Hello,

We feed a press line with stacks of steel blanks and need an automated guided cart with a scissor lift deck. It fetches a stack, carries it to the destacker 3,000 mm away in a straight line, and raises it step by step as the stack shrinks. We expect to order 12 a year for our plants.

A full stack weighs 16 t and sits in the middle of the deck. Sometimes only 8 t is left, standing on one end half. The lift is 610 mm, in 25 s or less, with a new stack every 20 minutes. Travel is at 20 m/min, stopping within 5 mm. The deck must be at least 3.0 x 2.0 m, with 80 mm free under the stack for slings. When down, the face that carries the stack may be no more than 900 mm above the floor. The cart must fit in 4.0 m across its path and 2.8 m along it, and weigh under 8 t empty, for our crane.

The hall is indoors, on level concrete, often oily. A fence with a gate runs along one side of the path; people can stand at both ends of it. If the cart touches someone, it must push with no more than 500 N and stop before anything rigid reaches them. Fitters must be able to work under the loaded deck without trusting the lift to hold it, and to lower it without power. We will test each cart with 125% load at rest.

Our cabinet beside the line supplies 400 V three-phase and 24 V, and will hold the motor controls. The cables come in a drag chain in a covered floor trench along the path. Its hollow end piece finishes 20 mm above the floor with four M10 holes, 56 x 116 mm apart, and pulls with up to 300 N.

The carts will be built by a steel fabrication shop. It has no budget for dies or moulds, and its mills are too small for the big frames.

Regards

# The design

## What the stack does to the cart

The deck and half the arms add about 3.2 t to the 16 t, so the lift raises about 189 kN. With an empty mass of about 7 t, 23 t rolls: 56 kN a wheel. In the worst position one end of the scissor takes about 57 kN a pin. The 8 t on one end half matters less while the lift holds the deck than while the deck stands on props.

## Rails, not free steering

The path is one straight line of 3 m. A free-running cart would need steering under 56 kN wheels, navigation and a battery, all inside 8 t. Two flat rails, 2,840 apart and anchored to the floor, guide it instead, and the trench brings the power. Only the wheels on one rail have flanges. The others are plain, 100 wide on a 60 rail, and float 20 each way, so the gauge need not be exact.

## One scissor under 900 mm

Two short scissors end to end, with about 1,080 between pins, would have to open from 9° to 47° for 610 mm and would double the pins. One long scissor with 2,163 between an arm's end pins needs only 9.3° to 26.4°. Folded, the stack-up is 155 to the lower pins, 351 between pins, and 195 up to the deck's top: 701. Sling blocks of 90 bring the load face to 791.

The arms are S355 plate, 50 x 390, side by side in pairs. Their ends are cut back to about half width so that each pair's cross tubes clear the other pair. With the deck nearly down, the load on a base pivot gives 48 kN x 1,067 mm = 51 kN m at the arm's centre; with the boss hole left out, that is about 43 MPa. The narrowed end beside the cylinders' cross beam sees more: about 39 kN m on a depth of 250, some 90 MPa with the thrust.

## Where the cylinders push

Pulling the rollers in along the track would take 189 / tan 9.3° = 1,150 kN at the start. Two hydraulic cylinders leaning between the arms, on lugs that stand off them, keep the ratio of deck travel to stroke between 2.7 and 2.8. Each then pushes 189 x 2.78 / 2 = 263 kN, which is 131 bar on a 160 bore. Friction should bring that to about 150, and the relief valve opens at 155. The lift uses 226 of the 250 stroke.

A 27 l/min pump moves both cylinders at 11 mm/s and the deck at 30: 20 s for the lift. The 9.2 kW motor runs so briefly every 20 minutes that the 70 l tank needs no cooler.

The lower lugs load their cross beam with 263 kN, 225 from each arm, and twist it. A 200 x 150 x 12 hollow section would see about 210 MPa in bending; a box of 30 mm flats sees about 115.

## Pins that can be changed

The centre pins carry nearly the full cylinder force: about 250 kN on a 90 x 60 bush is 46 MPa, against 140 allowed. The end pins are 60, with hardened 70 sleeves in bronze bushes. Two screws through each pin hold keeper, sleeve and boss together; with them out, a lower pin is pulled toward the cart's middle and its roller or block lifts away. The rollers, 150 across, run on screwed-on strips of wear steel.

## Moving and stopping 23 t

A 3 kW motor gives 20 N m; through 56:1 at 94% that is 1,050 N m, or 8.4 kN at 250 wheels. The speed is π x 0.25 x 1,430 / 56 = 20 m/min. Half of the thrust covers generous rolling resistance, and the rest accelerates the cart. The inverter's peak, 1,575 N m at the axle, lies just over the gearbox's 1,550 rating, so it must be limited to 1.47 times the motor's rated torque. The brake's 40 x 56 / 0.94 = 2,383 N m stays under the 2,600 the gearbox stands in an emergency stop.

Driving one wheel would skew the cart, and two motors would have to be matched. So a 45 hexagon shaft joins the two wheels on one long side of the cart. Each axle runs in two sealed spherical roller bearings, one either side of the wheel, which keeps the bending to 28 kN x 90 mm = 2.5 kN m.

Cams beside the rail slow and stop the cart. A fail-safe sensor trips 20 beyond each station, and a foam buffer stands 20 further on.

## Touching a person

After a touch the cart still rolls about 110: 6 to the trip, 33 in the 0.1 s before the brake bites, and 71 of braking at 17.9 kN. Foam squeezes by about two thirds, so along both sides it would need some 240 of depth for the same give, where the props lie. Sheet steel bumpers on parallel links give 160 and also cover props and links. A coil spring pushes each with about 120 N at rest and 400 N at full travel. Both bumpers run on past the travel drive; well behind the near one, a bought foam bumper leads the drive's near side.

## Standing under the deck

A hinged prop on each side swings up past centre from outside, and the deck settles onto it. Each takes 95 kN; an 80 x 30 bar, 910 long, buckles at about 450 kN. With the lift down, the deck rests on four posts, so the cart travels without load on the oil.

## Made from plate, bar and hollow section

At 12 a year everything structural is laser- or flame-cut, or sawn, and welded. Only bumpers and drive guard are folded. Pins, bosses, wheels and caps are turned. The four big frames go out once each to a horizontal borer after welding, so bosses and pivot seats carry stock and face directions it can reach. Shims under the bearing caps absorb what is left in the wheel housings. Cylinders, power unit, gearmotor, bearings, sensors and electrics are bought.

## Cables and hoses

A tow arm meets the chain's end piece, and the cables rise through it to a junction box with two different inlets, so plugs cannot be swapped. A wireway and a duct carry them on. Two hoses loop from a splitter to each cylinder, and the stop buttons' cable follows an outer arm to the deck.

## Putting it together

Wheel sets are pressed up on the bench and go up into the base from below. The line shaft slides in through a hollow axle. Drive, power unit, electrics and bumpers follow. The scissor is craned in complete and its pivot blocks are bolted, then drilled and dowelled in place; the deck comes last. The bearings are greased for life, the pins through nipples.

## Check against the brief

The tests named below for the bumpers and for the propped deck protect people, and so do the longer bumper ends, the longer bumper stroke, the thicker retaining bars and the quenched and tempered prop pins asked for there, which the model does not yet have. No cart is released until the tests are passed and these changes are in.

- 16 t, 610 mm: met by calculation for a single lift, with 115 MPa in the lower cross beam against a yield of 345. A stack every 20 minutes can mean 26,000 lifts a year; the welds' fatigue is not shown, and must be worked out before release.
- Lift time: met, 20 s.
- Travel 3,000 mm at 20 m/min: met.
- Stopping within 5 mm: to be tested; a motor encoder and the brake serve it.
- Deck: met, 3,353 x 2,155; 90 under the stack.
- Load face when down: met, 791.
- Plan size: met, 3,579 x 2,494.
- Mass: about 7 t, an estimate; to be weighed.
- Push on a person: 400 N from the spring at full travel; the first knock of the bumper's own mass and the foam bumper are to be tested.
- Stopping before anything rigid: missed at the junction box. Its lid stands 24 past the ends of both bumpers and has no trip there, so both must run on 50 further at that end; the cart then takes 3,605 of the 4,000 across its path. Elsewhere met by calculation on dry rails, 110 of the bumpers' 160; to be tested on oily ones. There, at a friction of 0.1, the driven wheels hold only about 10.7 kN against 1,280 J, and the cart rolls an estimated 6 + 33 + 119 = 158. That leaves 2 on a guessed friction, so the bumpers need a longer stroke, with springs that still end under 500 N; the 2.8 m along the path leaves 153 a side for it, and the roll on oiled rails must be measured. The deck's edge lies 170 behind the bumpers' outer line; a deck 80 wider would have it 130 behind, within that roll. Both bumpers run on 235 further at the drive's end: without that, the last 96 of the deck on the near side, by the fence, and the stop button on that end would have no trip. The other stop button sits on the junction box's end, as on the deck's far side it would stand only 85 behind the outer line. The bumpers run only 63 past the deck there, so it is sunk into the skirt, and just its head, 30 high, stands out.
- Work under the loaded deck: the props' bars are ample, 95 kN against 450. Their 25 pins bend under 95 x 58 / 8 = 689 N m, or 449 MPa, so the 42CrMo4 must be quenched and tempered, for a yield of 750. But 8 t on the pivot end pulls on the plates that hold the deck down on its rollers. In rims 30 deep I estimate 240 to 315 MPa, which is thin for S355. They are 40 deep: 315 x (30 / 40)² = 177 MPa, about half the yield; to be tested. The same load lifts each base roller with about 15 kN against its retaining bar, 60 x 20. Held only at its screws, 450 apart, the bar sees 15 x 307 x 143 / 450 = 1,463 N m, or 366 MPa, which is over the yield. The bars must be 30 thick, with longer screws: 163 MPa.
- Lowering without power: met, by a hand valve on the fence side, reached through the gate.
- 125% at rest: about 158 bar in cylinders rated for 180. That is over the relief setting, so the extra load goes on after lifting. To be tested.
- Drag chain: met; the flange lies 20 above the floor, and its slots, 56 x 116 apart, take up 5 mm of offset either way. The pull puts about 300 x 145 / 50 = 870 N on the lower of the tow arm's two M10 screws, which is little.
- Supply: met; both motors run on 400 V three-phase, brake, valve and controls on 24 V.

design.py (build123d, millimetres) builds the pieces and their assembly, and ends with product, the parts list, where each made piece names the folder of its shop programs. Its other words: bodies: what moves as one, the first standing still; joins: how the copies of a body hold; joints: a tree, each at 0 in the pose drawn; stops: copies that meet at the end of a range; loops: pins that close a linkage; couples: gears, screws, belts and cables; springs: their two ends; cables: drawn only; order: each copy with the way it comes from, and how far; show: about six seconds of the product at work; stands: false if it is held, hung or bolted down; mounted: what a wall, door or bench holds; along: threaded on before the wire is fixed; carries: the load of its use; yearly: how many are made in a year; spec: the ratings, loads, sizes and flows of such a product; drives: what moves each axis; tools: tool points with their payload; unit: two parts of one bought reducer or screw. Part 1 of 5:

FILE: design.py
"""Rail-guided scissor lift cart for 16 t stacks of press blanks, drawn with the deck at the top of its 610 mm lift."""

import math

from build123d import *


NEAR, FAR = SIDES = (-1, 1)
ON_FACE, UNDER_FACE = (Align.CENTER, Align.CENTER, Align.MIN), (Align.CENTER, Align.CENTER, Align.MAX)

# Metric threads: pitch, clearance hole, ISO 4762 head, hexagon socket. Screws from M10 up are set with medium threadlocker
PITCH = {4: 0.7, 5: 0.8, 6: 1, 10: 1.5, 12: 1.75, 16: 2, 20: 2.5, 24: 3}
CLEAR = {4: 4.5, 5: 5.5, 6: 6.6, 10: 11, 12: 13.5, 16: 17.5, 20: 22}
HEAD = {4: 7, 5: 8.5, 6: 10, 10: 16, 12: 18, 16: 24, 20: 30}
SOCKET = {4: 3, 5: 4, 6: 5, 10: 8, 12: 10, 16: 14, 20: 17}
SUNK_HEAD = 27  # countersink for ISO 10642 M12
NIPPLE, NIPPLE_PITCH, NIPPLE_TAP = 10, 1, 10  # DIN 71412 A, M10 x 1
GREASE_BORE, GREASE_HOLE, GREASE_OVER = NIPPLE - NIPPLE_PITCH, 6, 4
GREASE_GROOVE = (5, 1)  # width and depth in a bush
LEAD = 1  # lead-in chamfer of bores and shaft ends
RUN, SLIP, PRESS = 0.06, 0.02, 0.05  # on the shaft's diameter
BUSH_PRESS = 0.09  # a bush's bore is turned as much oversize, and closes to size when it is pressed in
WELD_GAP = 0.2  # a boss is drawn close in its hole, which the welder dresses to about 1 of play
VENT = 5  # in each closed hollow

# Scissor. u runs along an arm from the centre pin, v across it
LIFT = 610
ARM_ANGLE = 20
ARM_T, ARM_HALF = 50, 195
PIN_U, PIN_V = 1075, 120
LOBE_U, KNEE_U, TOE_U, NOSE_U, TOE_V = 686, 862, 1105, 1160, 24
NOSE_V, NOSE_BEVEL = 55, 45
KNEE_R, LOBE_R = 30, 10
INNER_Y, OUTER_Y = 600, 665  # the arms' inside faces
FIXED_X, LOW_PIN_Z = 1105, 155
TUBE_W, TUBE_H, TUBE_WALL = 200, 150, 12
TUBE_U, TUBE_V = 930, 59
FOOT_T, FOOT_BEVEL, FOOT_R, SNIPE_R = 30, 15, 12, 12  # the foot beam, which takes the cylinders' thrust and torque, is a box of four flats with weld grooves
BOX_U, BOX_SHORT_U, BOX_T, BOX_HALF = 350, 280, 30, 625
WEB_T, WEB_U, DIAPHRAGM_Y, KEY_HOLE = 20, (-320, 170), 530, 40
FLAG_L, FLAG_W, FLAG_T, FLAG_X, FLAG_TOP = 150, 60, 10, -375, 279

# Both arm frames, the base and the deck fit none of the shop's mills. Once welded they go out to a horizontal borer with a rotary table for 3.5 x 2.3 m and 3 t,
# which bores each pair of bosses in line, faces the end bosses to their span within 0.2, and mills the pivot blocks' seats in one plane

# Centre joint. The pin stands fast in the inner arm's hub; the outer arm turns on it, with its bush in the plate
CENTRE_PIN, CENTRE_BOSS, BOSS_PROUD, BOSS_INSIDE, PIN_PROUD = 90, 150, 20, 5, 15
HUB_L, HUB_SEAT, BOSS_BEVEL, BOSS_MOUTH = 185, 140, 16, 91  # the bevels are weld grooves in the gap between the arms
CENTRE_BUSH, CENTRE_BUSH_L, BOSS_SHOULDER = 95, 60, 3
THRUST_D, THRUST_BORE, THRUST_T = CENTRE_BOSS - 2 * BOSS_BEVEL, 90.5, 4.5  # faced to leave 0.5 of play between the welded frames
CROSS_BOLT_Y, CROSS_BOLT_SEAT, CROSS_BOLT_SPOT = 495, 73, 28
PULLER, PULLER_DEEP = 24, 24  # the nipple sits at the bottom of this thread
CENTRE_BOSS_L = BOSS_INSIDE + ARM_T + BOSS_PROUD
HUB_FACE, PIN_END = INNER_Y + ARM_T + BOSS_INSIDE, OUTER_Y + ARM_T + BOSS_PROUD + PIN_PROUD
CENTRE_PIN_L, CENTRE_GREASE_DEEP = PIN_END - HUB_FACE + HUB_L, PIN_END - OUTER_Y - ARM_T / 2

# End pins, rollers and pivot blocks. Two screws through the pin draw keeper, sleeve and boss against its head. With them out, a lower pin is pulled toward the cart's middle, and its roller or block lifts away
END_BOSS, END_BOSS_BEVEL, END_PROUD, END_SEAT, END_PIN_L, END_JOURNAL, END_HEAD, END_HEAD_T = 100, 5, 3, 60, 100, 70, 80, 12
END_BOSS_L = ARM_T + END_PROUD
END_BUSH, END_FLANGE, END_FLANGE_T, SIDE_PLAY = 80, 90, 3, 0.5
ROLLER_D, ROLLER_W = 150, 50
END_BUSH_L = END_FLANGE_T + ROLLER_W + SIDE_PLAY
JOURNAL_L = END_BUSH_L + 2 * SIDE_PLAY
ROLLER_MID = SIDE_PLAY + END_FLANGE_T + ROLLER_W / 2  # from the boss's face
END_GREASE_DEEP = END_HEAD_T + END_BOSS_L + ROLLER_MID + GREASE_OVER
KEEPER_D, KEEPER_T, KEEPER_SPIGOT = 90, 12, 3
KEEPER_HOLES = [(-19, 0), (19, 0)]
BLOCK_L, BLOCK_H, BLOCK_FOOT, BLOCK_R, BLOCK_BOLT_X = 260, 88, 45, 62, 90
BLOCK_SEAT_L, BLOCK_SEAT_W, BLOCK_SEAT_H, FACE_STOCK = BLOCK_L + 4, 60, 7, 3  # seats and end bosses are welded with this stock on them
PIN_H = BLOCK_H + BLOCK_SEAT_H  # of an end pin over its sole plate or under its bar
BLOCK_SPOT, BLOCK_SPOT_DEEP, DOWEL, DOWEL_L, DOWEL_X = 34, 2, 10, 70, 118  # a block finds its place on its pin and is bolted; only then is it drilled with its seat
DOWEL_WALL, DOWEL_SLIT = 2, 1
TRACK_X, STRIP_L, STRIP_T = -940, 380, 20  # a wear strip ends clear of the track stops' welds
STRIP_HOLES = [(-170, 0), (170, 0)]
STOP_L, STOP_W, STOP_X, LIFT_OFF, RETAINER_T = 50, 70, 225, 2, 20
SLOT_PLATE_L, SLOT_PLATE_T, SLOT_PLATE_TAP, SLOT_L, SLOT_RIM = 400, 20, 20, 346, 40  # the rim under the slot keeps the propped deck from tipping
SLOT_PLATE_X = (-150, 0, 150)

# Cylinders 160/70 x 250 and their lugs
CYLINDER_Y, BORE, ROD, STROKE, CLOSED = 440, 160, 70, 250, 630
BARREL_D, BARREL_FROM, BARREL_TO, BARREL_FLOOR, PISTON_L = 185, 75, 530, 110, 70
EYE_D, EYE_W, CYLINDER_PIN = 124, 70, 60
PIPE_D, PIPE_X, PIPE_Y, PIPE_FROM, PIPE_TO, PIPE_TAP = 20, 35, 128, 160, 330, 14
FOOT_EYE, HEAD_EYE = (-755, -140), (300, 258)  # on the outer and on the inner arms
LUG_T, LUG_R, LUG_GAP, LUG_PLAY, NOTCH_U = 40, 68, EYE_W + 2, 0.2, 215  # the lugs are welded on a mandrel; the pins' play takes up what is left
LUG_SPAN = LUG_GAP + 2 * LUG_T
LATCH_L, LATCH_W, LATCH_T, LATCH_EDGE, LATCH_PLAY, PIN_TAIL = 80, 30, 8, 24, 0.5, 18
LATCH_HOLES = [(-28, 42), (28, 42)]

COS, SIN = math.cos(math.radians(ARM_ANGLE)), math.sin(math.radians(ARM_ANGLE))
REACH, RISE = PIN_U * COS - PIN_V * SIN, PIN_U * SIN + PIN_V * COS
CENTRE_X, CENTRE_Z, TOP_PIN_Z = FIXED_X - REACH, LOW_PIN_Z + RISE, LOW_PIN_Z + 2 * RISE
FOLD = math.degrees(math.atan2(RISE, REACH) - math.asin((RISE - LIFT / 2) / math.hypot(PIN_U, PIN_V)))  # each arm's turn over the lift
OUTER_TRACK_Y, INNER_TRACK_Y = OUTER_Y + END_BOSS_L + ROLLER_MID, INNER_Y - END_PROUD - ROLLER_MID
BASE_BLOCK_Y = INNER_Y + END_BOSS_L + ROLLER_MID

# Deck
DECK_L, DECK_W, DECK_T, DECK_EDGE, SKIRT_T = 3353, 2155, 20, 200, 12  # the long edges lie 170 behind the bumpers' outer line
DECK_MID = 1460  # the top is welded from three plates and each long skirt from two
DECK_BEVEL = 16  # weld groove under the top's two seams
STITCH_L, STITCH_DEEP, SIDE_GAPS, END_GAPS = 85, 6, (150, *[120] * 5, 185), [150] * 9  # the stitch welds and the gaps between them; those of a long side from its middle
SKIRT_H = DECK_EDGE - DECK_T
DECK_BEAM_W, DECK_BEAM_WALL, DECK_BEAM_Y = 80, 12, 960  # between the posts and the props
CROSS, CROSS_WALL, BAR_W, BAR_H, BAR_L, BAR_TAP = 100, 8, 60, 80, 420, 30
PIVOT_BAR_L, PIVOT_BAR_TAP = 400, 40
POST_X, POST_Y = (-1200, 1305), 862
CROSS_X = (POST_X[0], POST_X[0] + BAR_L + CROSS, -60, 360, POST_X[1] - PIVOT_BAR_L - CROSS, POST_X[1])
PIVOT_BAR_X = POST_X[1] - (CROSS + PIVOT_BAR_L) / 2
REST_PAD, REST_PAD_T = 70, 8
LOAD_L, LOAD_W, LOAD_H, LOAD_BEVEL, LOAD_X, LOAD_Y, LOAD_SCREW, LOAD_TAP = 350, 100, 90, 25, 585, 300, 110, 30
LOAD_HOLES = [(i * LOAD_X, j * LOAD_Y + k * LOAD_SCREW) for i in SIDES for j in SIDES for k in SIDES]
TIMBER, TIMBER_L, TIMBER_AT = 90, 1050, [(-360, -545), (-140, 545)]
DECK_TOP = TOP_PIN_Z + PIN_H + BAR_H + DECK_T
DECK_UNDER = DECK_TOP - DECK_T

# Rails and running gear. a runs along an axle, outward from the rail
TRAVEL, FINAL_LIMIT, OVERRUN = 3000, 20, 40  # between the two stations; beyond each, to the final limit and to the buffer
RAIL_X, RAIL_W, RAIL_H, RAIL_L, RAIL_START = (-1465, 1375), 60, 25, 5500, (-1130, -1330)
TIE_W, TIE_T, TIE_Y = 40, 8, -555
ANCHORS, ANCHOR_PITCH = 10, 590
DOG_L, DOG_W, DOG_H, DOG_X, DOG_Y = 730, 100, 50, 32, 860  # under the far beam, where it meets the end stops square on
END_STOP_W, END_STOP_H, END_STOP_ANCHORS, END_STOP_PITCH = 60, 35, 6, 120  # the bumpers pass 14 over them
CUSHION_L, CUSHION_H = 80, 33  # takes 2.1 kJ in 58 of stroke; 23 t at full speed and peak thrust bring 2.0
CAM_L, CAM_W, CAM_T = 300, 90, 8  # the limit strip and the two cams beside it lie outside the guide rail, where no tie crosses
AXLE_Y, WHEEL_D, FLANGE_D, TREAD_W, FLANGE_SLOPE, RIM_W = 845, 250, 274, 64, 3, 100  # flanged wheels guide on one rail; plain ones float 20 each way on the other
WHEEL_HUB, WHEEL_HUB_L, WHEEL_SEAT = 150, 120, 90
AXLE_Z = RAIL_H + WHEEL_D / 2
WHEEL_TURN = 360 / (math.pi * WHEEL_D)  # degrees for a millimetre of travel
CHEEK_HALF, CHEEK_LOW, CHEEK_HIGH, CHEEK_T, CHEEK_A, CHEEK_R, CHEEK_BEVEL = 195, 115, 150, 40, 75, 15, (55, 32)
AXLE_BOX, AXLE_BOX_PLAY, AXLE_BOX_SCREW, AXLE_BOX_TAP, NOTCH_LEAD = 200, 0.2, 75, 35, (5, 15)  # a wheel set goes up into the cheeks with both its boxes
RELIEF_R, RELIEF_DROP = 15, 11  # the notch's corners are relieved sideways, which spares the neck over them
BEAM_PLATE_T = 20
BEARING_D, BEARING_OD, BEARING_W, BEARING_SHOULDER, COLLAR, BEARING_A = 80, 140, 40, 124, 100, 70  # BS2-2216-2RS, greased for life
BEARING_TIGHT, SPACER_BORE, AXLE_END = 0.02, BEARING_D + 0.2, BEARING_A + BEARING_W + 2
SEAT_D, SEAT_DEEP, END_PLAY = BEARING_OD + 0.08, BEARING_A + BEARING_W - CHEEK_A, 0.5  # the standing outer rings slide in
CAP_D, CAP_T, CAP_BOSS, CAP_BOSS_H, CAP_CIRCLE, CAP_ROOM, CAP_TAP = 190, 15, 130, 10, 165, 3, 25
SHIM_T, SHIM_BORE = 3, BEARING_OD + 1  # the shim is picked from 1 to 5, in steps of 0.5, to leave the end play whatever the welded cheeks' spacing
CAP_SPIGOT = CHEEK_T + SHIM_T - SEAT_DEEP - END_PLAY
CAP_HOLES = [(CAP_CIRCLE / 2 * math.cos(a), CAP_CIRCLE / 2 * math.sin(a)) for a in map(math.radians, range(45, 360, 90))]
SEAL_D, SEAL_OD, SEAL_W, SEAL_CAP_BORE = 70, 90, 10, 74  # DIN 3760
HEX, HEX_PLAY, HEX_DEEP, HEX_CHIPS, HEX_FUNNEL, HEX_FLOAT = 45, 0.5, 60, 10, 66, 5  # the line shaft floats in both axles and takes 0.5 degrees at each
SHAFT_DISC_T, SHAFT_PAD_D = 5, 40  # a foam pad, squeezed from 22 to 15, keeps it against a disc and takes up the base's tolerance
AXLE_BORE, CIRCLIP_T, CIRCLIP_GROOVE, CIRCLIP_A, CIRCLIP_BORE = 55, 2, (58, 2.15), 104, 47  # DIN 472 55 x 2
GUIDE_D, GUIDE_WALL = 70, 3  # leads the line shaft through the far beam
GEAR_SEAT, GEAR_A, GEAR_W, AXLE_TAP, END_PLATE_D, END_PLATE_T = 60, 150, 180, 35, 80, 12
WHEEL_KEY, GEAR_KEY = (25, 14, 100, 9), (18, 11, 125, 7)  # DIN 6885 A: width, height, length, depth in the shaft
KEY_TOP_PLAY = 0.4
GEAR_KEY_A = GEAR_A + GEAR_W / 2
LINE_SHAFT_X = RAIL_X[0] - CIRCLIP_A + SHAFT_DISC_T
LINE_SHAFT_L = RAIL_X[1] - AXLE_END + HEX_DEEP - HEX_FLOAT - LINE_SHAFT_X

# Travel drive
RATIO, GEAR_R, GEAR_TOP, GEAR_FLANGE_X, MOTOR_RISE = 56, 110, 173, -285, 10
TRAVEL_MOTOR = dict(flange=250, rim=13, circle=215, spigot=180, shaft=28, out=60, key=8, fins=196, length=312, top=150, box=105, brake=70)  # IEC 100L B5
PUMP_MOTOR = dict(flange=300, rim=14, circle=265, spigot=230, shaft=38, out=80, key=10, fins=244, length=425, top=188, box=120, brake=0)  # IEC 132M B5
BRAKE_D, RELEASE_D, RELEASE_L, RELEASE_BACK = 148, 10, 165, 40  # the brake's hand release stands up through the cowl
TORQUE_X, TORQUE_Y, TORQUE_T, TORQUE_PAD, TORQUE_PAD_T, TORQUE_EYE = 1395, 600, 20, 70, 20, 26
BUFFER_D, BUFFER_H, BUFFER_PLATE_T, BUFFER_TUBE, BUFFER_WALL = 70, 18, 8, 22, 2.5  # the tube keeps the rubber squeezed from 20 to 18
BUFFER_TUBE_L = 2 * BUFFER_H + TORQUE_T
TORQUE_HOLES = [(x, y) for x in (RAIL_X[1] + GEAR_A + 45, RAIL_X[1] + GEAR_A + 135) for y in (630, 730)]

# Base
SOLE_Z, SOLE_T, SOLE_EDGE = 30, 30, 1060
BASE_Z = SOLE_Z + SOLE_T
BEAM_W, BEAM_H, BEAM_WALL, BEAM_Y = 200, 220, 10, 890
BEAM_TOP = BASE_Z + BEAM_H
BEAM_FROM, BEAM_TO = RAIL_X[0] + CHEEK_A + CHEEK_T + BEAM_PLATE_T, RAIL_X[1] - CHEEK_A - CHEEK_T - BEAM_PLATE_T
BEAM_FACE = BEAM_Y + BEAM_W / 2
BEAM_MID = (BEAM_FROM + BEAM_TO) / 2
END_BEAM_H, END_BEAM_Z = 200, 185
WALL_T, WALL_LOW, COVER_T, COVER_HOLE = 20, 65, 10, (45, -95)
HOUSING_TOP = AXLE_Z + CHEEK_HIGH
TRACK_SOLE_L, TRACK_SOLE_IN, PIVOT_PLATE_W, CROSS_BAR_W, FRONT_BAR_X, TANK_BAR_X = 520, 718, 290, 100, -400, (465, 815)
PIVOT_PLATE_X = BEAM_TO - PIVOT_PLATE_W / 2
STOP_Y = BEAM_Y - BEAM_W / 2 - STOP_W / 2
STOP_H = LOW_PIN_Z + ROLLER_D / 2 + LIFT_OFF - BASE_Z
POST, POST_WALL, POST_CAP, POST_CAP_T = 80, 8, 100, 30
POST_TOP = DECK_UNDER - CROSS - REST_PAD_T - LIFT

# Maintenance props, which lie behind the bumpers. Each is swung up past centre from outside, and the deck is let down onto it
PROP_L, PROP_W, PROP_T, PROP_X, PROP_Y, PROP_Z, PROP_SWING = 910, 80, 30, -30, 1020, 220, 92
PROP_PIN, PROP_PIN_L, PROP_PIN_TAP, PROP_EYE, PROP_PLAY = 25, 55, 18, 25.5, 1
CLEVIS_T, CLEVIS_REACH, CLEVIS_LOW, CLEVIS_HIGH = 50, 58, 140, 30
POCKET_L, POCKET_T, POCKET_DROP, POCKET_CHEEK = 160, 40, 50, 18
PROP_TIP = (PROP_X + PROP_L * math.cos(math.radians(PROP_SWING)), PROP_Z + PROP_L * math.sin(math.radians(PROP_SWING)))

# Bumpers and guards
BUMPER_L, BUMPER_X, BUMPER_Y, BUMPER_Z = 3320, -80, 1247, 50  # each is welded from two halves
BUMPER_T, BUMPER_R, BUMPER_LEAN, BUMPER_FACE, BUMPER_LIP, BUMPER_RETURN = 5, 6, 8, 256, 100, 282
CORNER_GAP = 0.5  # lip and end return meet at this root gap, and are welded and ground flush
BUMPER_MORE = 235  # both bumpers run on past the travel drive and the deck's end
# Each bumper gives on two links, and trips its sensor within 6. With 0.1 s until the brake bites, the loaded cart stands after 109, or after 158 on oily rails (friction 0.1)
BUMPER_STROKE = 160
LINK_L, LINK_W, LINK_T, LINK_ANGLE, LINK_X, LINK_Y = 320, 50, 50, 30, (FRONT_BAR_X, 1120), 1025
TAIL_L, TAIL_TIP = 58, 20  # a link's tail lies along the side beam
SET_X, SET_Z, SET_OUT, HEX_AF, HEX_HEAD, THIN_NUT = 48, 95, 16, 16, 6.4, 5  # on a locked M10 screw, which sets the bumper's place by 1.5 for each flat, 25 each way
LINK_PIN, LINK_PIN_L, LINK_BUSH, LINK_BUSH_L, LINK_FLANGE, LINK_FLANGE_T = 25, 65, 28, 21.5, 35, 1.5  # ISO 7379 and ISO 3547
BRACKET_W, BRACKET_T = 80, 30
FORK_T, FORK_RIM, FORK_PLAY = 10, 27, 1  # a lug holds each link screw under its head, so that it stands in double shear
SPRING_D, SPRING_WIRE, SPRING_COILS, SPRING_FREE, SPRING_X, SPRING_Z, SPRING_SKEW = 75, 4.5, 7, 295, 300, 120, 15  # 120 N at rest, 400 N at full stroke
SPRING_SEAT_H, SPIGOT_D, SPIGOT_L = 12, 64, 20
REST_L, REST_T, REST_LOW = 60, 10, 28  # one lug carries the stowed prop and the bumper's sensor
TRIP_X, TRIP_Y, TRIP_Z, TRIP_GAP, TRIP_LAP = 610, 1025, 43, 4, 5  # the sensor's face; its gap to a pad on the bumper, and how far that laps past its axis
TRIP_L, TRIP_H, TRIP_T, TRIP_ROOT = 25, 20, 10, 70  # the pad's finger passes under the side beam
FOAM_X, FOAM_L, FOAM_R, FOAM_PLATE_T, FOAM_LUG = (1575, 1765), 350, 30, 5, 40  # a pressure-sensitive bumper leads the travel drive's near side
FOAM_SCREW_X, FOAM_SCREW_Z, FOAM_GLAND = 1560, (100, 170, 240), (1550, 270)
TIP_DX, TIP_Y = LINK_L * math.cos(math.radians(LINK_ANGLE)), LINK_Y + LINK_L * math.sin(math.radians(LINK_ANGLE))
LINK_SWING = LINK_ANGLE - math.degrees(math.asin((TIP_Y - BUMPER_STROKE - LINK_Y) / LINK_L))
BRACKET_IN, BRACKET_Z = BEAM_FACE + BUMPER_STROKE, BASE_Z + LINK_T + 2 * LINK_FLANGE_T
GUARD_H, GUARD_T, GUARD_Z, GUARD_FROM, GUARD_TO = 45, 10, 258, 130, 1000
GUARD_GAP = 10  # to the bumper's end return
GUARD_X = BUMPER_X - BUMPER_L / 2 + BUMPER_T + GUARD_GAP  # its outer face
BRACE_H, BRACE_W, BRACE_Z, BRACE_FROM = 25, 20, 266, 290
BRACE_FOOT, STRUT_FOOT = 155, 130  # from the axle, inward and outward
PAD_W, PAD_H, PAD_T, PAD_SCREW = 50, 84, 10, 32
CHEEK_FACE = RAIL_X[0] - CHEEK_A - CHEEK_T
GUARD_REACH = CHEEK_FACE - PAD_T - GUARD_X - GUARD_T
SHIELD_X, SHIELD_Y, SHIELD_TOP, SHIELD_FOOT, SHIELD_SCREW, SHIELD_SCREW_Z = 1752, (105, 975), 290, 60, 37, (130, 240)  # the travel drive's guard

# Power unit
TANK_L, TANK_W, TANK_H, TANK_WALL, TANK_X, TANK_END, TANK_TAB = 600, 410, 310, 3, 640, 70, 8
TANK_SCREW_Y = (TANK_END - TANK_L - 25, TANK_END + 25)
BELL_T, BELL_L, LID_T, LID_SOCKET = 24, 150, 6, 20
FILTER_PORT, BREATHER_PORT, LEVEL_PORT = LID_PORTS = (-110, -400, 64), (100, -400, 42), (140, -70, 20)  # x, y and thread
SPLITTER, SPLITTER_SCREW = (100, 240, 50), 100
OIL_PIPE_D, OIL_PIPE_Y, OIL_DROP_X, OIL_CLIP_X, OIL_CLIP_LEG, HOSE_LOOP = 16, (150, 210), 500, 432, 20, 100
BLEED, BLEED_X, BLEED_Y, BLEED_SCREW, BLEED_STEM, BLEED_THREAD, BLEED_REACH = (50, 70, 30), 1400, -550, 27, 12, 20, 90  # the hand valve lets the deck down without power, from outside the base
BLEED_PIPE_D, BLEED_PITCH, BLEED_PORT_X, BLEED_CLIP_X, BLEED_CLIP_LEG = 10, 24, 55, 1000, 16

# Electrics
BOX_W, BOX_H, BOX_D, BOX_WALL, BOX_BACK, BOX_Z, LID_RIM = 254, 305, 152, 2, -1612, 255, 16
BOX_HOLES = [(i * 100, k * 161) for i in SIDES for k in SIDES]
BOX_PLATE_W, BOX_PLATE_H, BOX_PLATE_T, BOX_STRUT_H, BOX_STRUT_Y = 350, 340, 12, 150, 70
BOX_STRUT_L = RAIL_X[0] - CHEEK_A - BOX_BACK - BOX_PLATE_T
SOCKET_AT, SOCKET_SCREW, SOCKET_L = (78, 75), 16, (104, 84)  # from the box's back and middle; screws apart on the power inlet, 16 B, and the control inlet, 10 B
SMALL_SOCKET_AT, LID_SCREW_Y, DIN_Z, DIN_SCREW = (112, -110), 80, -45, 105
EARTH_AT, LUG_PALM, LUG_TUBE, LUG_L, CLINCH = (-60, -132), 1.7, 5.5, 18, 6
TOOTHED_D, TOOTHED_BORE, TOOTHED_T = 11, 6.4, 0.7  # DIN 6798 A under the earth lug, where it bites through the paint
EARTH_SEAT = BOX_WALL + TOOTHED_T
MODULE_X = (-8, -60, 64, -85)  # terminals, brake relay, remote I/O and safety module along their rail
# The line's drag chain, 100 x 50 on a radius of 125 and 2000 long, lies in a covered floor trench, 160 wide and 400 deep, with its upper run 60 under the floor and so clear of the bumpers.
# Its hollow end piece stands up through a slot of 40 in the cover. The tow arm meets it just over the floor, where four screws part the two when the cart is craned off
TOW_TUBE, TOW_WALL, TOW_Y, TOW_LOW, TOW_HIGH = (80, 30), 3, 215, 30, 200
TOW_BUSH_L, TOW_BUSH_RIM, TOW_BUSH_WALL, TOW_BUSH_TIGHT = 15, 4, 2, 0.4
TOW_PAD, TOW_PAD_Z, TOW_BOLT = (120, 80), 140, (153, 25)
TOW_L, TOW_W, TOW_T, TOW_SCREW, TOW_SLOT = 150, 100, 10, (28, 58), 22
STATION_W, STATION_H, STATION_SCREW, STATION_GLAND, STATION_DOWN, STATION_X, STATION_Y = 80, 55, 49, 20, 50, -1550, -800  # stop buttons on both ends of the deck; the cables of the first leave the far deck beam at STATION_X
STATION_OPENING, STATION_PLATE_W = (120, 84), 130  # on the junction box's end the button is sunk, and only its head stands out of the skirt
SLEEVE_D, SLEEVE_WALL, SLEEVE_L, SLEEVE_U, SLEEVE_V = 20, 2, 1400, -620, 130  # conduits of their cable, on the far outer arm and under the deck
DECK_GROMMET, DECK_GROMMET_X = 25, (960, 1400)
WAY, WAY_L, WAY_WALL, LATCH_Y, GROMMET_Y, GROMMET = 60, 1680, 1.5, (-770, -270, 750), -345, 32
WAY_Z = HOUSING_TOP + WAY / 2
NECK_D, NECK_WALL = 55, 3
NECK_L = RAIL_X[0] - WAY / 2 - BOX_BACK
CONDUIT_D, CONDUIT_WALL, CONDUIT_L, CONDUIT_X, CONDUIT_Y, CLIP_T, CLIP_X, CLIP_LEG = 35, 2, 310, -945, -915, 2, (-1048, -843), 30
SWITCH_RAIL_L, SWITCH_RAIL_W, SWITCH_RAIL_T, SWITCH_RAIL_X, SWITCH_RAIL_Y, SWITCH_RAIL_SCREW = 450, 60, 10, -455, -845, 205
SWITCH_RAIL_SLOT = (22, 7.5)  # sets the height at which the switches trip
SWITCH, SWITCH_L, SWITCH_X, SWITCH_NOSE, SWITCH_SCREW = 40, 145, (-410, -340), -735, 18  # the two channels of the overtravel trip, 14 above the top; the encoder gives the normal stop
PUMP_CABLE_D, CABLE_CLIP_LEG, CABLE_CLIP_Y = 14, 18, (400, 540)
DUCT, DUCT_L, DUCT_Y, DUCT_SCREW_X, DUCT_TAB, DUCT_OUTLETS = 50, 2300, 910, (-1050, 0, 1000), 37, (-780, 700)
SENSOR_MID, SENSOR_Y, SENSOR_D, SENSOR_PITCH, SENSOR_TIP = -150, 100, 18, 1, CAM_T + 4
LIMIT_A, CAM_A = 95, RAIL_W / 2 + 1.5 * CAM_W  # the lanes of the final limit's sensor and of the two travel sensors
SENSOR_PLATE_T, SENSOR_RIM, SENSOR_GUARD, SENSOR_GUARD_WALL = 10, 25, 40, 10
HUB_X, HUB_Y, HUB_SCREW, HUB_PORTS = 1200, (420, 230), 70, (-45, -15, 15, 45)
ENCODER_D, ENCODER_L, ENCODER_GAP, ENCODER_SCREW, TETHER_H = 58, 34, 7, 20, 8
ANGLE_H, ANGLE_W, ANGLE_T, ANGLE_L, ANGLE_SCREW = 130, 50, 5, 130, (54, 28)
ENCODER_Y = INNER_Y + END_BOSS_L + JOURNAL_L + KEEPER_T  # the far fixed pin's keeper
ENCODER_BACK = ENCODER_GAP + ENCODER_L + TETHER_H
ANGLE_Y = ENCODER_Y + ENCODER_BACK + ANGLE_T


def at(origin, z=(0, 0, 1), x=None):
    """A place whose z points along z."""
    return Location(Plane(origin, x_dir=x or ((0, 1, 0) if abs(z[0]) > 0.9 else (1, 0, 0)), z_dir=z))


def hole(d, depth):
    Cylinder(d / 2, depth, align=UNDER_FACE, mode=Mode.SUBTRACT)


def tapped(size, depth):
    """A blind thread, with the core hole that runs on under it."""
    hole(size, depth)
    hole(core(size), core_depth(size, depth))


def core(size):
    return round(size - PITCH[size] - 0.01, 1)


def core_depth(size, depth):
    return depth + math.ceil(3 * PITCH[size])


def rims(build, *circles):
    """The circular edges about Z with these diameters and heights."""
    return [e for e in build.edges().filter_by(GeomType.CIRCLE) for d, z in circles if abs(2 * e.radius - d) < 0.005 and (e.arc_center - Vector(0, 0, z)).length < 0.005]


def tangent(point, centre, radius, turn):
    """Where a line from the point touches the circle; turn is 1 on its left flank, seen from the point."""
    dx, dy = point[0] - centre[0], point[1] - centre[1]
    angle = math.atan2(dy, dx) - turn * math.acos(radius / math.hypot(dx, dy))
    return centre[0] + radius * math.cos(angle), centre[1] + radius * math.sin(angle)


def corner(build, *points):
    return [v for v in build.vertices() for x, y in points if math.hypot(v.X - x, v.Y - y) < 0.01]


def flat(length, width, thickness, holes=()):
    """A plate on z = 0; holes: (diameter, places)."""
    with BuildPart() as plate:
        Box(length, width, thickness, align=ON_FACE)
        for d, places in holes:
            with Locations([(x, y, thickness) for x, y in places]):
                hole(d, thickness)
    return plate.part


def hollow(width, height, wall, length):
    """A length of rectangular hollow section along X."""
    with BuildPart() as tube:
        with BuildSketch(Plane.YZ):
            RectangleRounded(width, height, 2 * wall)
            RectangleRounded(width - 2 * wall, height - 2 * wall, wall, mode=Mode.SUBTRACT)
        extrude(amount=length / 2, both=True)
    return tube.part


def vented(width, height, wall, length):
    """A hollow section that the welds close at both ends."""
    with BuildPart() as tube:
        add(hollow(width, height, wall, length))
        with Locations(at((0, 0, -height / 2), (0, 0, -1))):
            hole(VENT, wall)
    return tube.part


def ring(outside, bore, length, lead=0):
    """A plain ring or tube on z = 0."""
    with BuildPart() as tube:
        Cylinder(outside / 2, length, align=ON_FACE)
        Cylinder(bore / 2, length, align=ON_FACE, mode=Mode.SUBTRACT)
        if lead:
            chamfer(tube.edges().filter_by(GeomType.CIRCLE), lead)
    return tube.part


# ---------------------------------------------------------------- rails

ANCHOR_HOLES = [(ANCHOR_PITCH * (k - (ANCHORS - 1) / 2), 0) for k in range(ANCHORS)]


def make_rail():
    with BuildPart() as rail:
        Box(RAIL_L, RAIL_W, RAIL_H, align=ON_FACE)
        with Locations([(x, y, RAIL_H) for x, y in ANCHOR_HOLES]):
            CounterSinkHole(CLEAR[12] / 2, SUNK_HEAD / 2, counter_sink_angle=90)  # floor anchors
    return rail.part


def make_rail_tie():
    return flat(RAIL_X[1] - RAIL_X[0] - RAIL_W, TIE_W, TIE_T)


END_STOP_HOLES = [(END_STOP_PITCH * (k - (END_STOP_ANCHORS - 1) / 2), 0) for k in range(END_STOP_ANCHORS)]
ANCHOR_SINK = 36  # for an M16 countersunk anchor


def make_end_stop():
    with BuildPart() as stop:
        Box(DOG_L, END_STOP_W, END_STOP_H, align=ON_FACE)
        with Locations([(x, y, END_STOP_H) for x, y in END_STOP_HOLES]):
            CounterSinkHole(CLEAR[16] / 2, ANCHOR_SINK / 2, counter_sink_angle=90)  # floor anchors
    return stop.part


def make_end_buffer():
    return flat(DOG_L, CUSHION_L, CUSHION_H)


def make_rail_cam():
    """The leading travel sensor slows the cart at its edge, and the trailing one stops it there."""
    return flat(CAM_L, CAM_W, CAM_T)


def make_limit_strip():
    """The cart may run while the final limit's sensor sees this steel."""
    return flat(TRAVEL + 2 * FINAL_LIMIT, CAM_W, CAM_T)


# ---------------------------------------------------------------- base frame

NEAR_BEAM_HOLES = [(x - BEAM_MID, CONDUIT_Y + CLIP_LEG + BEAM_Y) for x in CLIP_X] + [(SWITCH_RAIL_X + i * SWITCH_RAIL_SCREW - BEAM_MID, SWITCH_RAIL_Y + BEAM_Y) for i in SIDES]
FAR_BEAM_HOLES = [(x - BEAM_MID, DUCT_Y - DUCT_TAB - BEAM_Y) for x in DUCT_SCREW_X]


def set_holes(side):
    """For the bumper's rest screws, in a side beam's outer wall."""
    return [(x + SET_X - BEAM_MID, side * BEAM_W / 2, SET_Z - BASE_Z - BEAM_H / 2) for x in LINK_X]


def make_near_beam():
    with BuildPart() as beam:
        add(hollow(BEAM_W, BEAM_H, BEAM_WALL, BEAM_TO - BEAM_FROM))
        with Locations([(x, y, BEAM_H / 2) for x, y in NEAR_BEAM_HOLES]):
            hole(6, BEAM_WALL)  # conduit clips and switch rail
        with Locations([at(p, (0, NEAR, 0)) for p in set_holes(NEAR)]):
            hole(10, BEAM_WALL)
    return beam.part


def make_far_beam():
    with BuildPart() as beam:
        add(hollow(BEAM_W, BEAM_H, BEAM_WALL, BEAM_TO - BEAM_FROM))
        with Locations([(x, y, BEAM_H / 2) for x, y in FAR_BEAM_HOLES]):
            hole(6, BEAM_WALL)  # cable duct
        with Locations([at(p, (0, FAR, 0)) for p in set_holes(FAR)]):
            hole(10, BEAM_WALL)
    return beam.part


def make_guide_tube():
    return ring(GUIDE_D, GUIDE_D - 2 * GUIDE_WALL, BEAM_TO - BEAM_FROM + 2 * BEAM_PLATE_T - 4)


def make_stop_dog():
    return flat(DOG_L, DOG_W, DOG_H)


END_BEAM_HOLES = [(SHIELD_Y[0] - SHIELD_SCREW, -CHEEK_A, z - END_BEAM_Z) for z in SHIELD_SCREW_Z]
END_BEAM_TAPS = [(BLEED_Y + i * BLEED_SCREW, RAIL_X[1] - BLEED_X) for i in SIDES]


def make_end_beam():
    with BuildPart() as beam:
        add(vented(2 * CHEEK_A, END_BEAM_H, BEAM_WALL, 2 * (AXLE_Y - CHEEK_HALF)))
        with Locations([at(p, (0, -1, 0)) for p in END_BEAM_HOLES]):
            hole(10, BEAM_WALL)  # drive guard
        with Locations([(x, y, END_BEAM_H / 2) for x, y in END_BEAM_TAPS]):
            hole(6, BEAM_WALL)  # hand valve
    return beam.part


def cheek_outline():
    with BuildSketch() as outline:
        half = [(CHEEK_HALF - CHEEK_BEVEL[0], -CHEEK_LOW), (CHEEK_HALF, CHEEK_BEVEL[1] - CHEEK_LOW), (CHEEK_HALF, CHEEK_HIGH)]
        Polygon(*half, *[(-x, y) for x, y in reversed(half)], align=None)
        fillet(outline.vertices().group_by(Axis.Y)[-1], CHEEK_R)
    return outline.sketch


def make_beam_plate():
    """Closes a side beam, and backs the inner cheek."""
    with BuildPart() as plate:
        extrude(cheek_outline(), amount=BEAM_PLATE_T)
        Hole((GUIDE_D + WELD_GAP) / 2)
    return plate.part


NOTCH_SIDE, NOTCH_TOP = (AXLE_BOX + AXLE_BOX_PLAY) / 2, AXLE_BOX / 2


def notched_outline(stock=0):
    """The notch for an axle box has a flared mouth and relieved corners; stock is left on its three faces."""
    flare, length = NOTCH_LEAD
    half = [(NOTCH_SIDE + flare, -CHEEK_LOW), (NOTCH_SIDE - stock, length * (1 + stock / flare) - CHEEK_LOW), (NOTCH_SIDE - stock, NOTCH_TOP - stock)]
    with BuildSketch() as outline:
        add(cheek_outline())
        Polygon(*half, *[(-x, y) for x, y in reversed(half)], align=None, mode=Mode.SUBTRACT)
        with Locations([(i * NOTCH_SIDE, NOTCH_TOP - RELIEF_DROP) for i in SIDES]):
            Circle(RELIEF_R, mode=Mode.SUBTRACT)
    return outline.sketch


CHEEK_SCREWS = [(i * AXLE_BOX_SCREW, CHEEK_HIGH, CHEEK_T / 2) for i in SIDES]
CHEEK_TAPS = [(x, GUARD_Z - AXLE_Z + k * PAD_SCREW) for x in (-BRACE_FOOT, STRUT_FOOT) for k in SIDES] + [(SHIELD_Y[1] + SHIELD_SCREW - AXLE_Y, z - AXLE_Z) for z in SHIELD_SCREW_Z]


def make_inner_cheek():
    with BuildPart() as cheek:
        extrude(notched_outline(), amount=CHEEK_T)
        with Locations([at(p, (0, 1, 0)) for p in CHEEK_SCREWS]):
            CounterSinkHole(CLEAR[12] / 2, SUNK_HEAD / 2, CHEEK_HIGH - NOTCH_TOP, 90)
    return cheek.part


def make_outer_cheek():
    """+x is toward the bumper."""
    with BuildPart() as cheek:
        add(make_inner_cheek())
        with Locations(CHEEK_TAPS):
            Hole(10 / 2)  # guards
    return cheek.part


def make_housing_wall():
    """One before and one behind each wheel close its housing to a box, so that the outer cheek is carried at both ends."""
    return flat(HOUSING_TOP - COVER_T - WALL_LOW, 2 * CHEEK_A, WALL_T)


COVER_HOLES = [(i * COVER_HOLE[0], COVER_HOLE[1]) for i in SIDES]


def make_housing_cover():
    return flat(2 * CHEEK_A, 2 * CHEEK_HALF, COVER_T, [(6, COVER_HOLES)])


TRACK_SOLE_Y = (TRACK_SOLE_IN + BEAM_FACE) / 2
TRACK_SOLE_HOLES = [(x, OUTER_TRACK_Y - TRACK_SOLE_Y) for x, _ in STRIP_HOLES]


def make_track_sole():
    return flat(TRACK_SOLE_L, BEAM_FACE - TRACK_SOLE_IN, SOLE_T, [(12, TRACK_SOLE_HOLES)])


def make_track_stop():
    with BuildPart() as stop:
        Box(STOP_L, STOP_W, STOP_H, align=ON_FACE)
        with Locations((0, 0, STOP_H)):
            tapped(16, BAR_TAP)
    return stop.part


ANGLE_FOOT_HOLES = [(FIXED_X + i * ANGLE_SCREW[0], ANGLE_Y - ANGLE_SCREW[1]) for i in SIDES]
PIVOT_PLATE_HOLES = [(FIXED_X + i * BLOCK_BOLT_X - PIVOT_PLATE_X, s * BASE_BLOCK_Y) for s in SIDES for i in SIDES] + [(LINK_X[1] - PIVOT_PLATE_X, s * LINK_Y) for s in SIDES]
PIVOT_PLATE_DOWELS = [(FIXED_X + i * DOWEL_X - PIVOT_PLATE_X, s * BASE_BLOCK_Y) for s in SIDES for i in SIDES]
HUB_HOLES = [(HUB_X, y + i * HUB_SCREW) for y in HUB_Y for i in SIDES]
BLEED_CLIP_HOLES = [(BLEED_CLIP_X, BLEED_Y + i * (BLEED_PITCH / 2 + BLEED_CLIP_LEG)) for i in SIDES]
PIVOT_PLATE_TAPS = [(x - PIVOT_PLATE_X, y) for x, y in ANGLE_FOOT_HOLES + HUB_HOLES + BLEED_CLIP_HOLES]
SMALL_TAP = 18


def make_pivot_plate():
    with BuildPart() as plate:
        add(flat(PIVOT_PLATE_W, 2 * SOLE_EDGE, SOLE_T, [(20, PIVOT_PLATE_HOLES), (DOWEL, PIVOT_PLATE_DOWELS)]))
        with Locations([(x, y, SOLE_T) for x, y in PIVOT_PLATE_TAPS]):
            tapped(6, SMALL_TAP)  # encoder bracket, sensor hubs and pipe clips
    return plate.part


PIVOT_PAD_HOLES, PIVOT_PAD_DOWELS = ([(i * x, 0) for i in SIDES] for x in (BLOCK_BOLT_X, DOWEL_X))


def make_pivot_pad(stock=0):
    """The seat of a pivot block on the base."""
    return flat(BLOCK_L, BLOCK_SEAT_W, BLOCK_SEAT_H + stock, [(CLEAR[20], PIVOT_PAD_HOLES), (DOWEL, PIVOT_PAD_DOWELS)])


TANK_BAR_HOLES = [(0, y) for y in TANK_SCREW_Y]
TANK_BAR_TAPS = [(0, y) for y in CABLE_CLIP_Y] + [(OIL_CLIP_X - TANK_BAR_X[0], y + OIL_CLIP_LEG) for y in OIL_PIPE_Y]
FRONT_BAR_HOLES = {20: [(0, s * LINK_Y) for s in SIDES], 12: [(0, i * SPLITTER_SCREW) for i in SIDES]}


def make_tank_bar():
    with BuildPart() as bar:
        add(flat(CROSS_BAR_W, 2 * BEAM_FACE, SOLE_T, [(12, TANK_BAR_HOLES)]))
        with Locations([(x, y, SOLE_T) for x, y in TANK_BAR_TAPS]):
            tapped(6, SMALL_TAP)  # cable and pipe clips
    return bar.part


def make_front_bar():
    return flat(CROSS_BAR_W, 2 * SOLE_EDGE, SOLE_T, FRONT_BAR_HOLES.items())


def make_front_post():
    return vented(POST, POST, POST_WALL, POST_TOP - POST_CAP_T - BEAM_TOP)


def make_rear_post():
    return vented(POST, POST, POST_WALL, POST_TOP - POST_CAP_T - HOUSING_TOP)


def make_post_cap():
    return flat(POST_CAP, POST_CAP, POST_CAP_T)


TOW_TAPS = [(-TOW_BOLT[0], TOW_PAD_Z + k * TOW_BOLT[1] - BOX_Z) for k in SIDES]


def make_box_plate():
    return flat(BOX_PLATE_W, BOX_PLATE_H, BOX_PLATE_T, [(6, [*BOX_HOLES, EARTH_AT]), (10, TOW_TAPS), (NECK_D + WELD_GAP, [(0, WAY_Z - BOX_Z)])])


def make_box_strut():
    return flat(BOX_STRUT_H, BOX_STRUT_L, BOX_PLATE_T)


def make_cable_neck():
    return ring(NECK_D, NECK_D - 2 * NECK_WALL, NECK_L)


def make_torque_pad():
    return flat(TORQUE_PAD, TORQUE_PAD, TORQUE_PAD_T, [(16, [(0, 0)])])


TOW_PAD_Y = TOW_Y + (TOW_TUBE[0] - TOW_PAD[0]) / 2
TOW_PAD_HOLES = [(TOW_PAD_Y - TOW_BOLT[0], k * TOW_BOLT[1]) for k in SIDES]
TOW_HOLES = [(k * TOW_SCREW[0], i * TOW_SCREW[1]) for i in SIDES for k in SIDES]

def make_tow_pad():
    return flat(*TOW_PAD, TOW_T, [(CLEAR[10], TOW_PAD_HOLES)])


def make_tow_tube():
    return hollow(*TOW_TUBE, TOW_WALL, TOW_HIGH - TOW_LOW)


def make_tow_tube_bush():
    """Pushed into the tube's top, which lies on z = 0; the cables bend over its rim."""
    inside = [size - 2 * TOW_WALL for size in TOW_TUBE]
    with BuildPart() as bush:
        with BuildSketch():
            RectangleRounded(*TOW_TUBE, 2 * TOW_WALL)
        extrude(amount=TOW_BUSH_RIM)
        with BuildSketch():
            RectangleRounded(*[size + TOW_BUSH_TIGHT for size in inside], TOW_WALL + TOW_BUSH_TIGHT / 2)
        extrude(amount=-TOW_BUSH_L)
        with BuildSketch():
            RectangleRounded(*[size - 2 * TOW_BUSH_WALL for size in inside], TOW_WALL)
        extrude(amount=TOW_BUSH_L, both=True, mode=Mode.SUBTRACT)
        fillet(bush.edges().group_by(Axis.Z)[-1], TOW_BUSH_WALL)
    return bush.part


def make_chain_anchor():
    """The flange for the drag chain's end piece; the cables go up through it into the tow tube. Its slots take up the trench's offset from the rails."""
    with BuildPart() as anchor:
        with BuildSketch():
            Rectangle(TOW_W, TOW_L)
            RectangleRounded(TOW_TUBE[1] - 2 * TOW_WALL, TOW_TUBE[0] - 2 * TOW_WALL, TOW_WALL, mode=Mode.SUBTRACT)
            with Locations(TOW_HOLES):
                SlotOverall(TOW_SLOT, CLEAR[10], mode=Mode.SUBTRACT)
        extrude(amount=TOW_T)
    return anchor.part


SENSOR_HOLES = [(CAM_A, -SENSOR_Y), (CAM_A, SENSOR_Y), (LIMIT_A, 0)]  # slow-down and stop over the cams, final limit over its strip
SENSOR_SEAT = END_BEAM_Z - END_BEAM_H / 2 - SENSOR_TIP  # from the sensing face to the lock nut


def make_sensor_plate():
    with BuildPart() as plate:
        with BuildSketch():
            Rectangle(CAM_A, 4 * SENSOR_RIM, align=(Align.MIN, Align.CENTER))
            with Locations((CAM_A, 0)):
                Rectangle(2 * SENSOR_RIM, 2 * (SENSOR_Y + SENSOR_RIM))
        extrude(amount=SENSOR_PLATE_T)
        with Locations(SENSOR_HOLES):
            Hole(SENSOR_D / 2)  # M18 x 1
    return plate.part


def make_sensor_guard():
    return ring(SENSOR_GUARD, SENSOR_GUARD - 2 * SENSOR_GUARD_WALL, SENSOR_SEAT - SENSOR_PLATE_T)


# ---------------------------------------------------------------- maintenance props


def make_maintenance_prop():
    with BuildPart() as prop:
        with BuildSketch():
            SlotCenterPoint((PROP_L / 2, 0), (0, 0), PROP_W)
            Circle(PROP_EYE / 2, mode=Mode.SUBTRACT)
        extrude(amount=PROP_T)
    return prop.part


def make_prop_clevis():
    """x runs out from the side beam's wall; the pin lies on y = 0."""
    floor = -PROP_W / 2 - 5
    with BuildPart() as clevis:
        with BuildSketch() as outline:
            Polygon((0, -CLEVIS_LOW), (20, -CLEVIS_LOW), (CLEVIS_REACH, floor - 30), (CLEVIS_REACH, CLEVIS_HIGH), (0, CLEVIS_HIGH), align=None)
            with Locations((PROP_Y - BEAM_FACE, floor)):
                Rectangle(PROP_T + 2 * PROP_PLAY, CLEVIS_LOW, align=(Align.CENTER, Align.MIN), mode=Mode.SUBTRACT)
            fillet([v for v in outline.vertices() if abs(v.Y - floor) < 0.01], 4)
        extrude(amount=CLEVIS_T)
        with Locations(at((CLEVIS_REACH, 0, CLEVIS_T / 2), (1, 0, 0))):
            hole(PROP_PIN, CLEVIS_REACH)
    return clevis.part


def make_prop_pocket():
    """The origin is the middle of the raised prop's tip. The long cheek stops its swing; the deck then sinks until the tip is in the seat."""
    r, top = PROP_W / 2 + PROP_PLAY, DECK_UNDER - PROP_TIP[1]
    with BuildPart() as pocket:
        with BuildSketch():
            Polygon((-POCKET_L / 2, top), (-POCKET_L / 2, -POCKET_CHEEK), (-PROP_W / 2, -POCKET_CHEEK), (-PROP_W / 2, POCKET_DROP), (POCKET_L / 2, POCKET_DROP), (POCKET_L / 2, top), align=None)
            with Locations((PROP_PLAY, POCKET_DROP)):
                Circle(r, mode=Mode.SUBTRACT)
        extrude(amount=POCKET_T)
    return pocket.part


REST_H = PROP_Z - PROP_W / 2 - REST_LOW
REST_HOLE = (TRIP_Y - BEAM_FACE - REST_L / 2, TRIP_Z - REST_LOW - REST_H / 2)


def make_prop_rest():
    return flat(REST_L, REST_H, REST_T, [(SENSOR_D, [REST_HOLE])])  # M18 x 1


# ---------------------------------------------------------------- bumpers and guards

LEAN = math.radians(BUMPER_LEAN)
BUMPER_FLAT = BUMPER_L / 2 - BUMPER_R - BUMPER_T  # from the middle to the end bend


def return_outline():
    """The end return in the face's Y and Z: level at the bottom, flush with the lip at the top, upright at its free edge."""
    start, slope = BUMPER_R + BUMPER_T, math.tan(LEAN)
    top = BUMPER_FACE + start / math.cos(LEAN)
    tips = [(y + (run := (BUMPER_RETURN - y * math.sin(LEAN) - start * math.cos(LEAN)) * math.cos(LEAN)) * slope, start + run) for y in (0, top)]
    return [(0, start), *tips, (top, start)]


def bumper_half(length):
    """The face lies on z = 0, outside down; lip and return fold up."""
    bend = 90 - BUMPER_LEAN
    with BuildPart() as bumper:
        Box(length, BUMPER_FACE, BUMPER_T, align=Align.MIN)
        top = bumper.faces().sort_by(Axis.Y)[-1]
        end = bumper.faces().sort_by(Axis.X)[-1]
        hinge = Axis((0, BUMPER_FACE, BUMPER_T + BUMPER_R), (1, 0, 0))
        revolve(top, hinge, bend)
        lip = extrude(top.rotate(hinge, bend), BUMPER_LIP)
        extrude(lip.faces().sort_by(Axis.X)[-1], BUMPER_R - CORNER_GAP)  # closes the corner
        revolve(end, Axis((length, 0, BUMPER_T + BUMPER_R), (0, -1, 0)), 90)
        with BuildSketch(Plane.YZ.offset(length + BUMPER_R)):
            Polygon(*reversed(return_outline()), align=None)
        extrude(amount=BUMPER_T, dir=(1, 0, 0))
    return bumper.part


def make_left_bumper():
    return bumper_half(BUMPER_FLAT)


def make_long_bumper():
    return bumper_half(BUMPER_FLAT + BUMPER_MORE)


def make_right_bumper():
    with BuildPart() as bumper:
        add(mirror(make_left_bumper(), Plane.YZ, mode=Mode.PRIVATE))
    return bumper.part


def make_long_right_bumper():
    with BuildPart() as bumper:
        add(mirror(make_long_bumper(), Plane.YZ, mode=Mode.PRIVATE))
    return bumper.part


def bumper_back(z):
    """The y of a bumper's inside at this height."""
    return BUMPER_Y - (z - BUMPER_Z) * math.tan(LEAN) - BUMPER_T / math.cos(LEAN)


BRACKET_L = bumper_back(BRACKET_Z) - BRACKET_IN  # along its underside


def bumper_stub(length, thickness, eye, d):
    """A flat on a bumper's inside, sawn to its lean; eye is the hole's distance from the free end."""
    with BuildPart() as stub:
        Box(length, BRACKET_W, thickness, align=(Align.MIN, Align.CENTER, Align.MIN))
        split(bisect_by=Plane((length, 0, 0), z_dir=(math.cos(LEAN), 0, math.sin(LEAN))), keep=Keep.BOTTOM)
        with Locations((eye, 0)):
            Hole(d / 2)
    return stub.part


def make_bumper_bracket():
    """Its free end meets the side beam at full stroke."""
    return bumper_stub(BRACKET_L, BRACKET_T, TIP_Y - BRACKET_IN, 20)


FORK_Z = BASE_Z - FORK_PLAY - FORK_T
FORK_L = bumper_back(FORK_Z) - TIP_Y + FORK_RIM


def make_bumper_lug():
    return bumper_stub(FORK_L, FORK_T, FORK_RIM, LINK_PIN)


BEAM_LUG_L = LINK_Y - BEAM_FACE + FORK_RIM
BEAM_LUG_EYE = (BEAM_LUG_L / 2 - FORK_RIM, 0)


def make_beam_lug():
    return flat(BEAM_LUG_L, BRACKET_W, FORK_T, [(LINK_PIN, [BEAM_LUG_EYE])])


def make_trip_finger():
    """The origin lies on the sensor's axis, and x runs out to the bumper."""
    tip, low, high = TRIP_LAP - TRIP_L, BUMPER_Z, BUMPER_Z + TRIP_ROOT
    root = [(bumper_back(z) - TRIP_Y, z - TRIP_Z) for z in (low, high)]
    with BuildPart() as finger:
        with BuildSketch():
            Polygon((tip, -TRIP_H / 2), (BRACKET_IN - TRIP_Y, -TRIP_H / 2), *root, (BRACKET_IN - TRIP_Y, TRIP_H / 2), (tip, TRIP_H / 2), align=None)
        extrude(amount=TRIP_T)
    return finger.part


def make_trip_pad():
    return flat(TRIP_L, TRIP_H, TRIP_T)


LINK_EYES = [(0, 0), (LINK_L, 0)]


def make_bumper_link():
    """The spring holds its cranked tail against the rest screw."""
    sole = BEAM_FACE + SET_OUT - LINK_Y
    heel = (TAIL_L, sole + TAIL_TIP)
    with BuildPart() as link:
        with BuildSketch():
            SlotCenterPoint((LINK_L / 2, 0), (LINK_L, 0), LINK_W)
            Polygon((0, sole), (TAIL_L, sole), heel, tangent(heel, (0, 0), LINK_W / 2, -1), rotation=180 + LINK_ANGLE, align=None)
            with Locations(LINK_EYES):
                Circle(LINK_BUSH / 2, mode=Mode.SUBTRACT)
        extrude(amount=LINK_T)
        chamfer([e for e in link.edges().filter_by(GeomType.CIRCLE) if e.radius < LINK_BUSH / 2 + 0.01], LEAD)
    return link.part


# The spring lies along the bumper's path, and leans half as much as its face, so that both seats are alike
SKEW = math.radians(SPRING_SKEW)
SPRING_WAY = (math.sin(SKEW), math.cos(SKEW) * math.cos(LEAN / 2), math.cos(SKEW) * math.sin(LEAN / 2))
SEAT_SLANT = math.acos(SPRING_WAY[1])
SPRING_L = (bumper_back(SPRING_Z) - BEAM_FACE) * math.cos(LEAN) / SPRING_WAY[1] - 2 * SPRING_SEAT_H


def make_spring_seat():
    """The spring stands on z = 0."""
    with BuildPart() as seat:
        Cylinder(SPRING_D / 2, 2 * SPRING_SEAT_H, align=UNDER_FACE)
        split(bisect_by=Plane((0, 0, -SPRING_SEAT_H), z_dir=(math.sin(SEAT_SLANT), 0, math.cos(SEAT_SLANT))))
        Cylinder(SPIGOT_D / 2, SPIGOT_L, align=ON_FACE)
        chamfer(rims(seat, (SPIGOT_D, SPIGOT_L)), 3 * LEAD)
    return seat.part


def make_bumper_spring():
    return ring(SPRING_D, SPRING_D - 2 * SPRING_WIRE, SPRING_L)


SHIELD_W, SHIELD_H = SHIELD_Y[1] - SHIELD_Y[0], SHIELD_TOP - BUMPER_Z
SHIELD_LEGS = (SHIELD_X - RAIL_X[1] - CHEEK_A, SHIELD_X - RAIL_X[1] - CHEEK_A - CHEEK_T)  # to the end beam and to the cheek
SHIELD_HOLES = [(i * (SHIELD_W / 2 + SHIELD_SCREW), z - BUMPER_Z, leg - BUMPER_T) for i, leg in zip((1, -1), SHIELD_LEGS) for z in SHIELD_SCREW_Z]
SHIELD_TAPS = [(SHIELD_W / 2, z - BUMPER_Z, SHIELD_X - FOAM_SCREW_X) for z in FOAM_SCREW_Z]


def make_drive_guard():
    """The back lies on z = 0, outside down; the long leg stands at +x, and both feet fold outward."""
    half, t = SHIELD_W / 2, BUMPER_T
    flanks = [[(i * half, 0), (i * half, leg - t), (i * (half + SHIELD_FOOT), leg - t), (i * (half + SHIELD_FOOT), leg), (i * (half - t), leg), (i * (half - t), t)] for i, leg in zip((1, -1), SHIELD_LEGS)]
    with BuildPart() as guard:
        with BuildSketch(Plane.XZ) as section:
            Polygon(*flanks[0], *reversed(flanks[1]), align=None)
            fillet(corner(section, *[flank[k] for flank in flanks for k in (0, 4)]), BUMPER_R + t)
            fillet(corner(section, *[flank[k] for flank in flanks for k in (1, 5)]), BUMPER_R)
        extrude(amount=-SHIELD_H)
        with Locations([at(p, (0, 0, -1)) for p in SHIELD_HOLES]):
            hole(CLEAR[10], t)
        with Locations([at(p, (1, 0, 0)) for p in SHIELD_TAPS]):
            hole(6, t)  # drive bumper
    return guard.part


FOAM_W = FOAM_X[1] - FOAM_X[0]
FOAM_HOLES = [(FOAM_SCREW_X - FOAM_X[0], z - BUMPER_Z, FOAM_PLATE_T) for z in FOAM_SCREW_Z]
FOAM_PLUG = (FOAM_GLAND[0] - FOAM_X[0], FOAM_GLAND[1] - BUMPER_Z, 35)


def make_drive_bumper():
    """The origin is its lower corner at the lug."""
    with BuildPart() as foam:
        Box(FOAM_W, SHIELD_H, FOAM_L, align=Align.MIN)
        fillet(foam.edges().filter_by(Axis.Y).group_by(Axis.Z)[-1], FOAM_R)
    return foam.part


def make_drive_bumper_plate():
    with BuildPart() as plate:
        with Locations((-FOAM_LUG, 0)):
            Box(FOAM_LUG + FOAM_W, SHIELD_H, FOAM_PLATE_T, align=Align.MIN)
        with Locations(FOAM_HOLES):
            hole(CLEAR[6], FOAM_PLATE_T)
        with Locations(FOAM_PLUG):
            Cylinder(7, FOAM_PLUG[2], align=UNDER_FACE)  # M12 plug
    return plate.part


PAD_HOLES = [(0, k * PAD_SCREW) for k in SIDES]


def make_guard_pad():
    return flat(PAD_W, PAD_H, PAD_T, [(CLEAR[10], PAD_HOLES)])
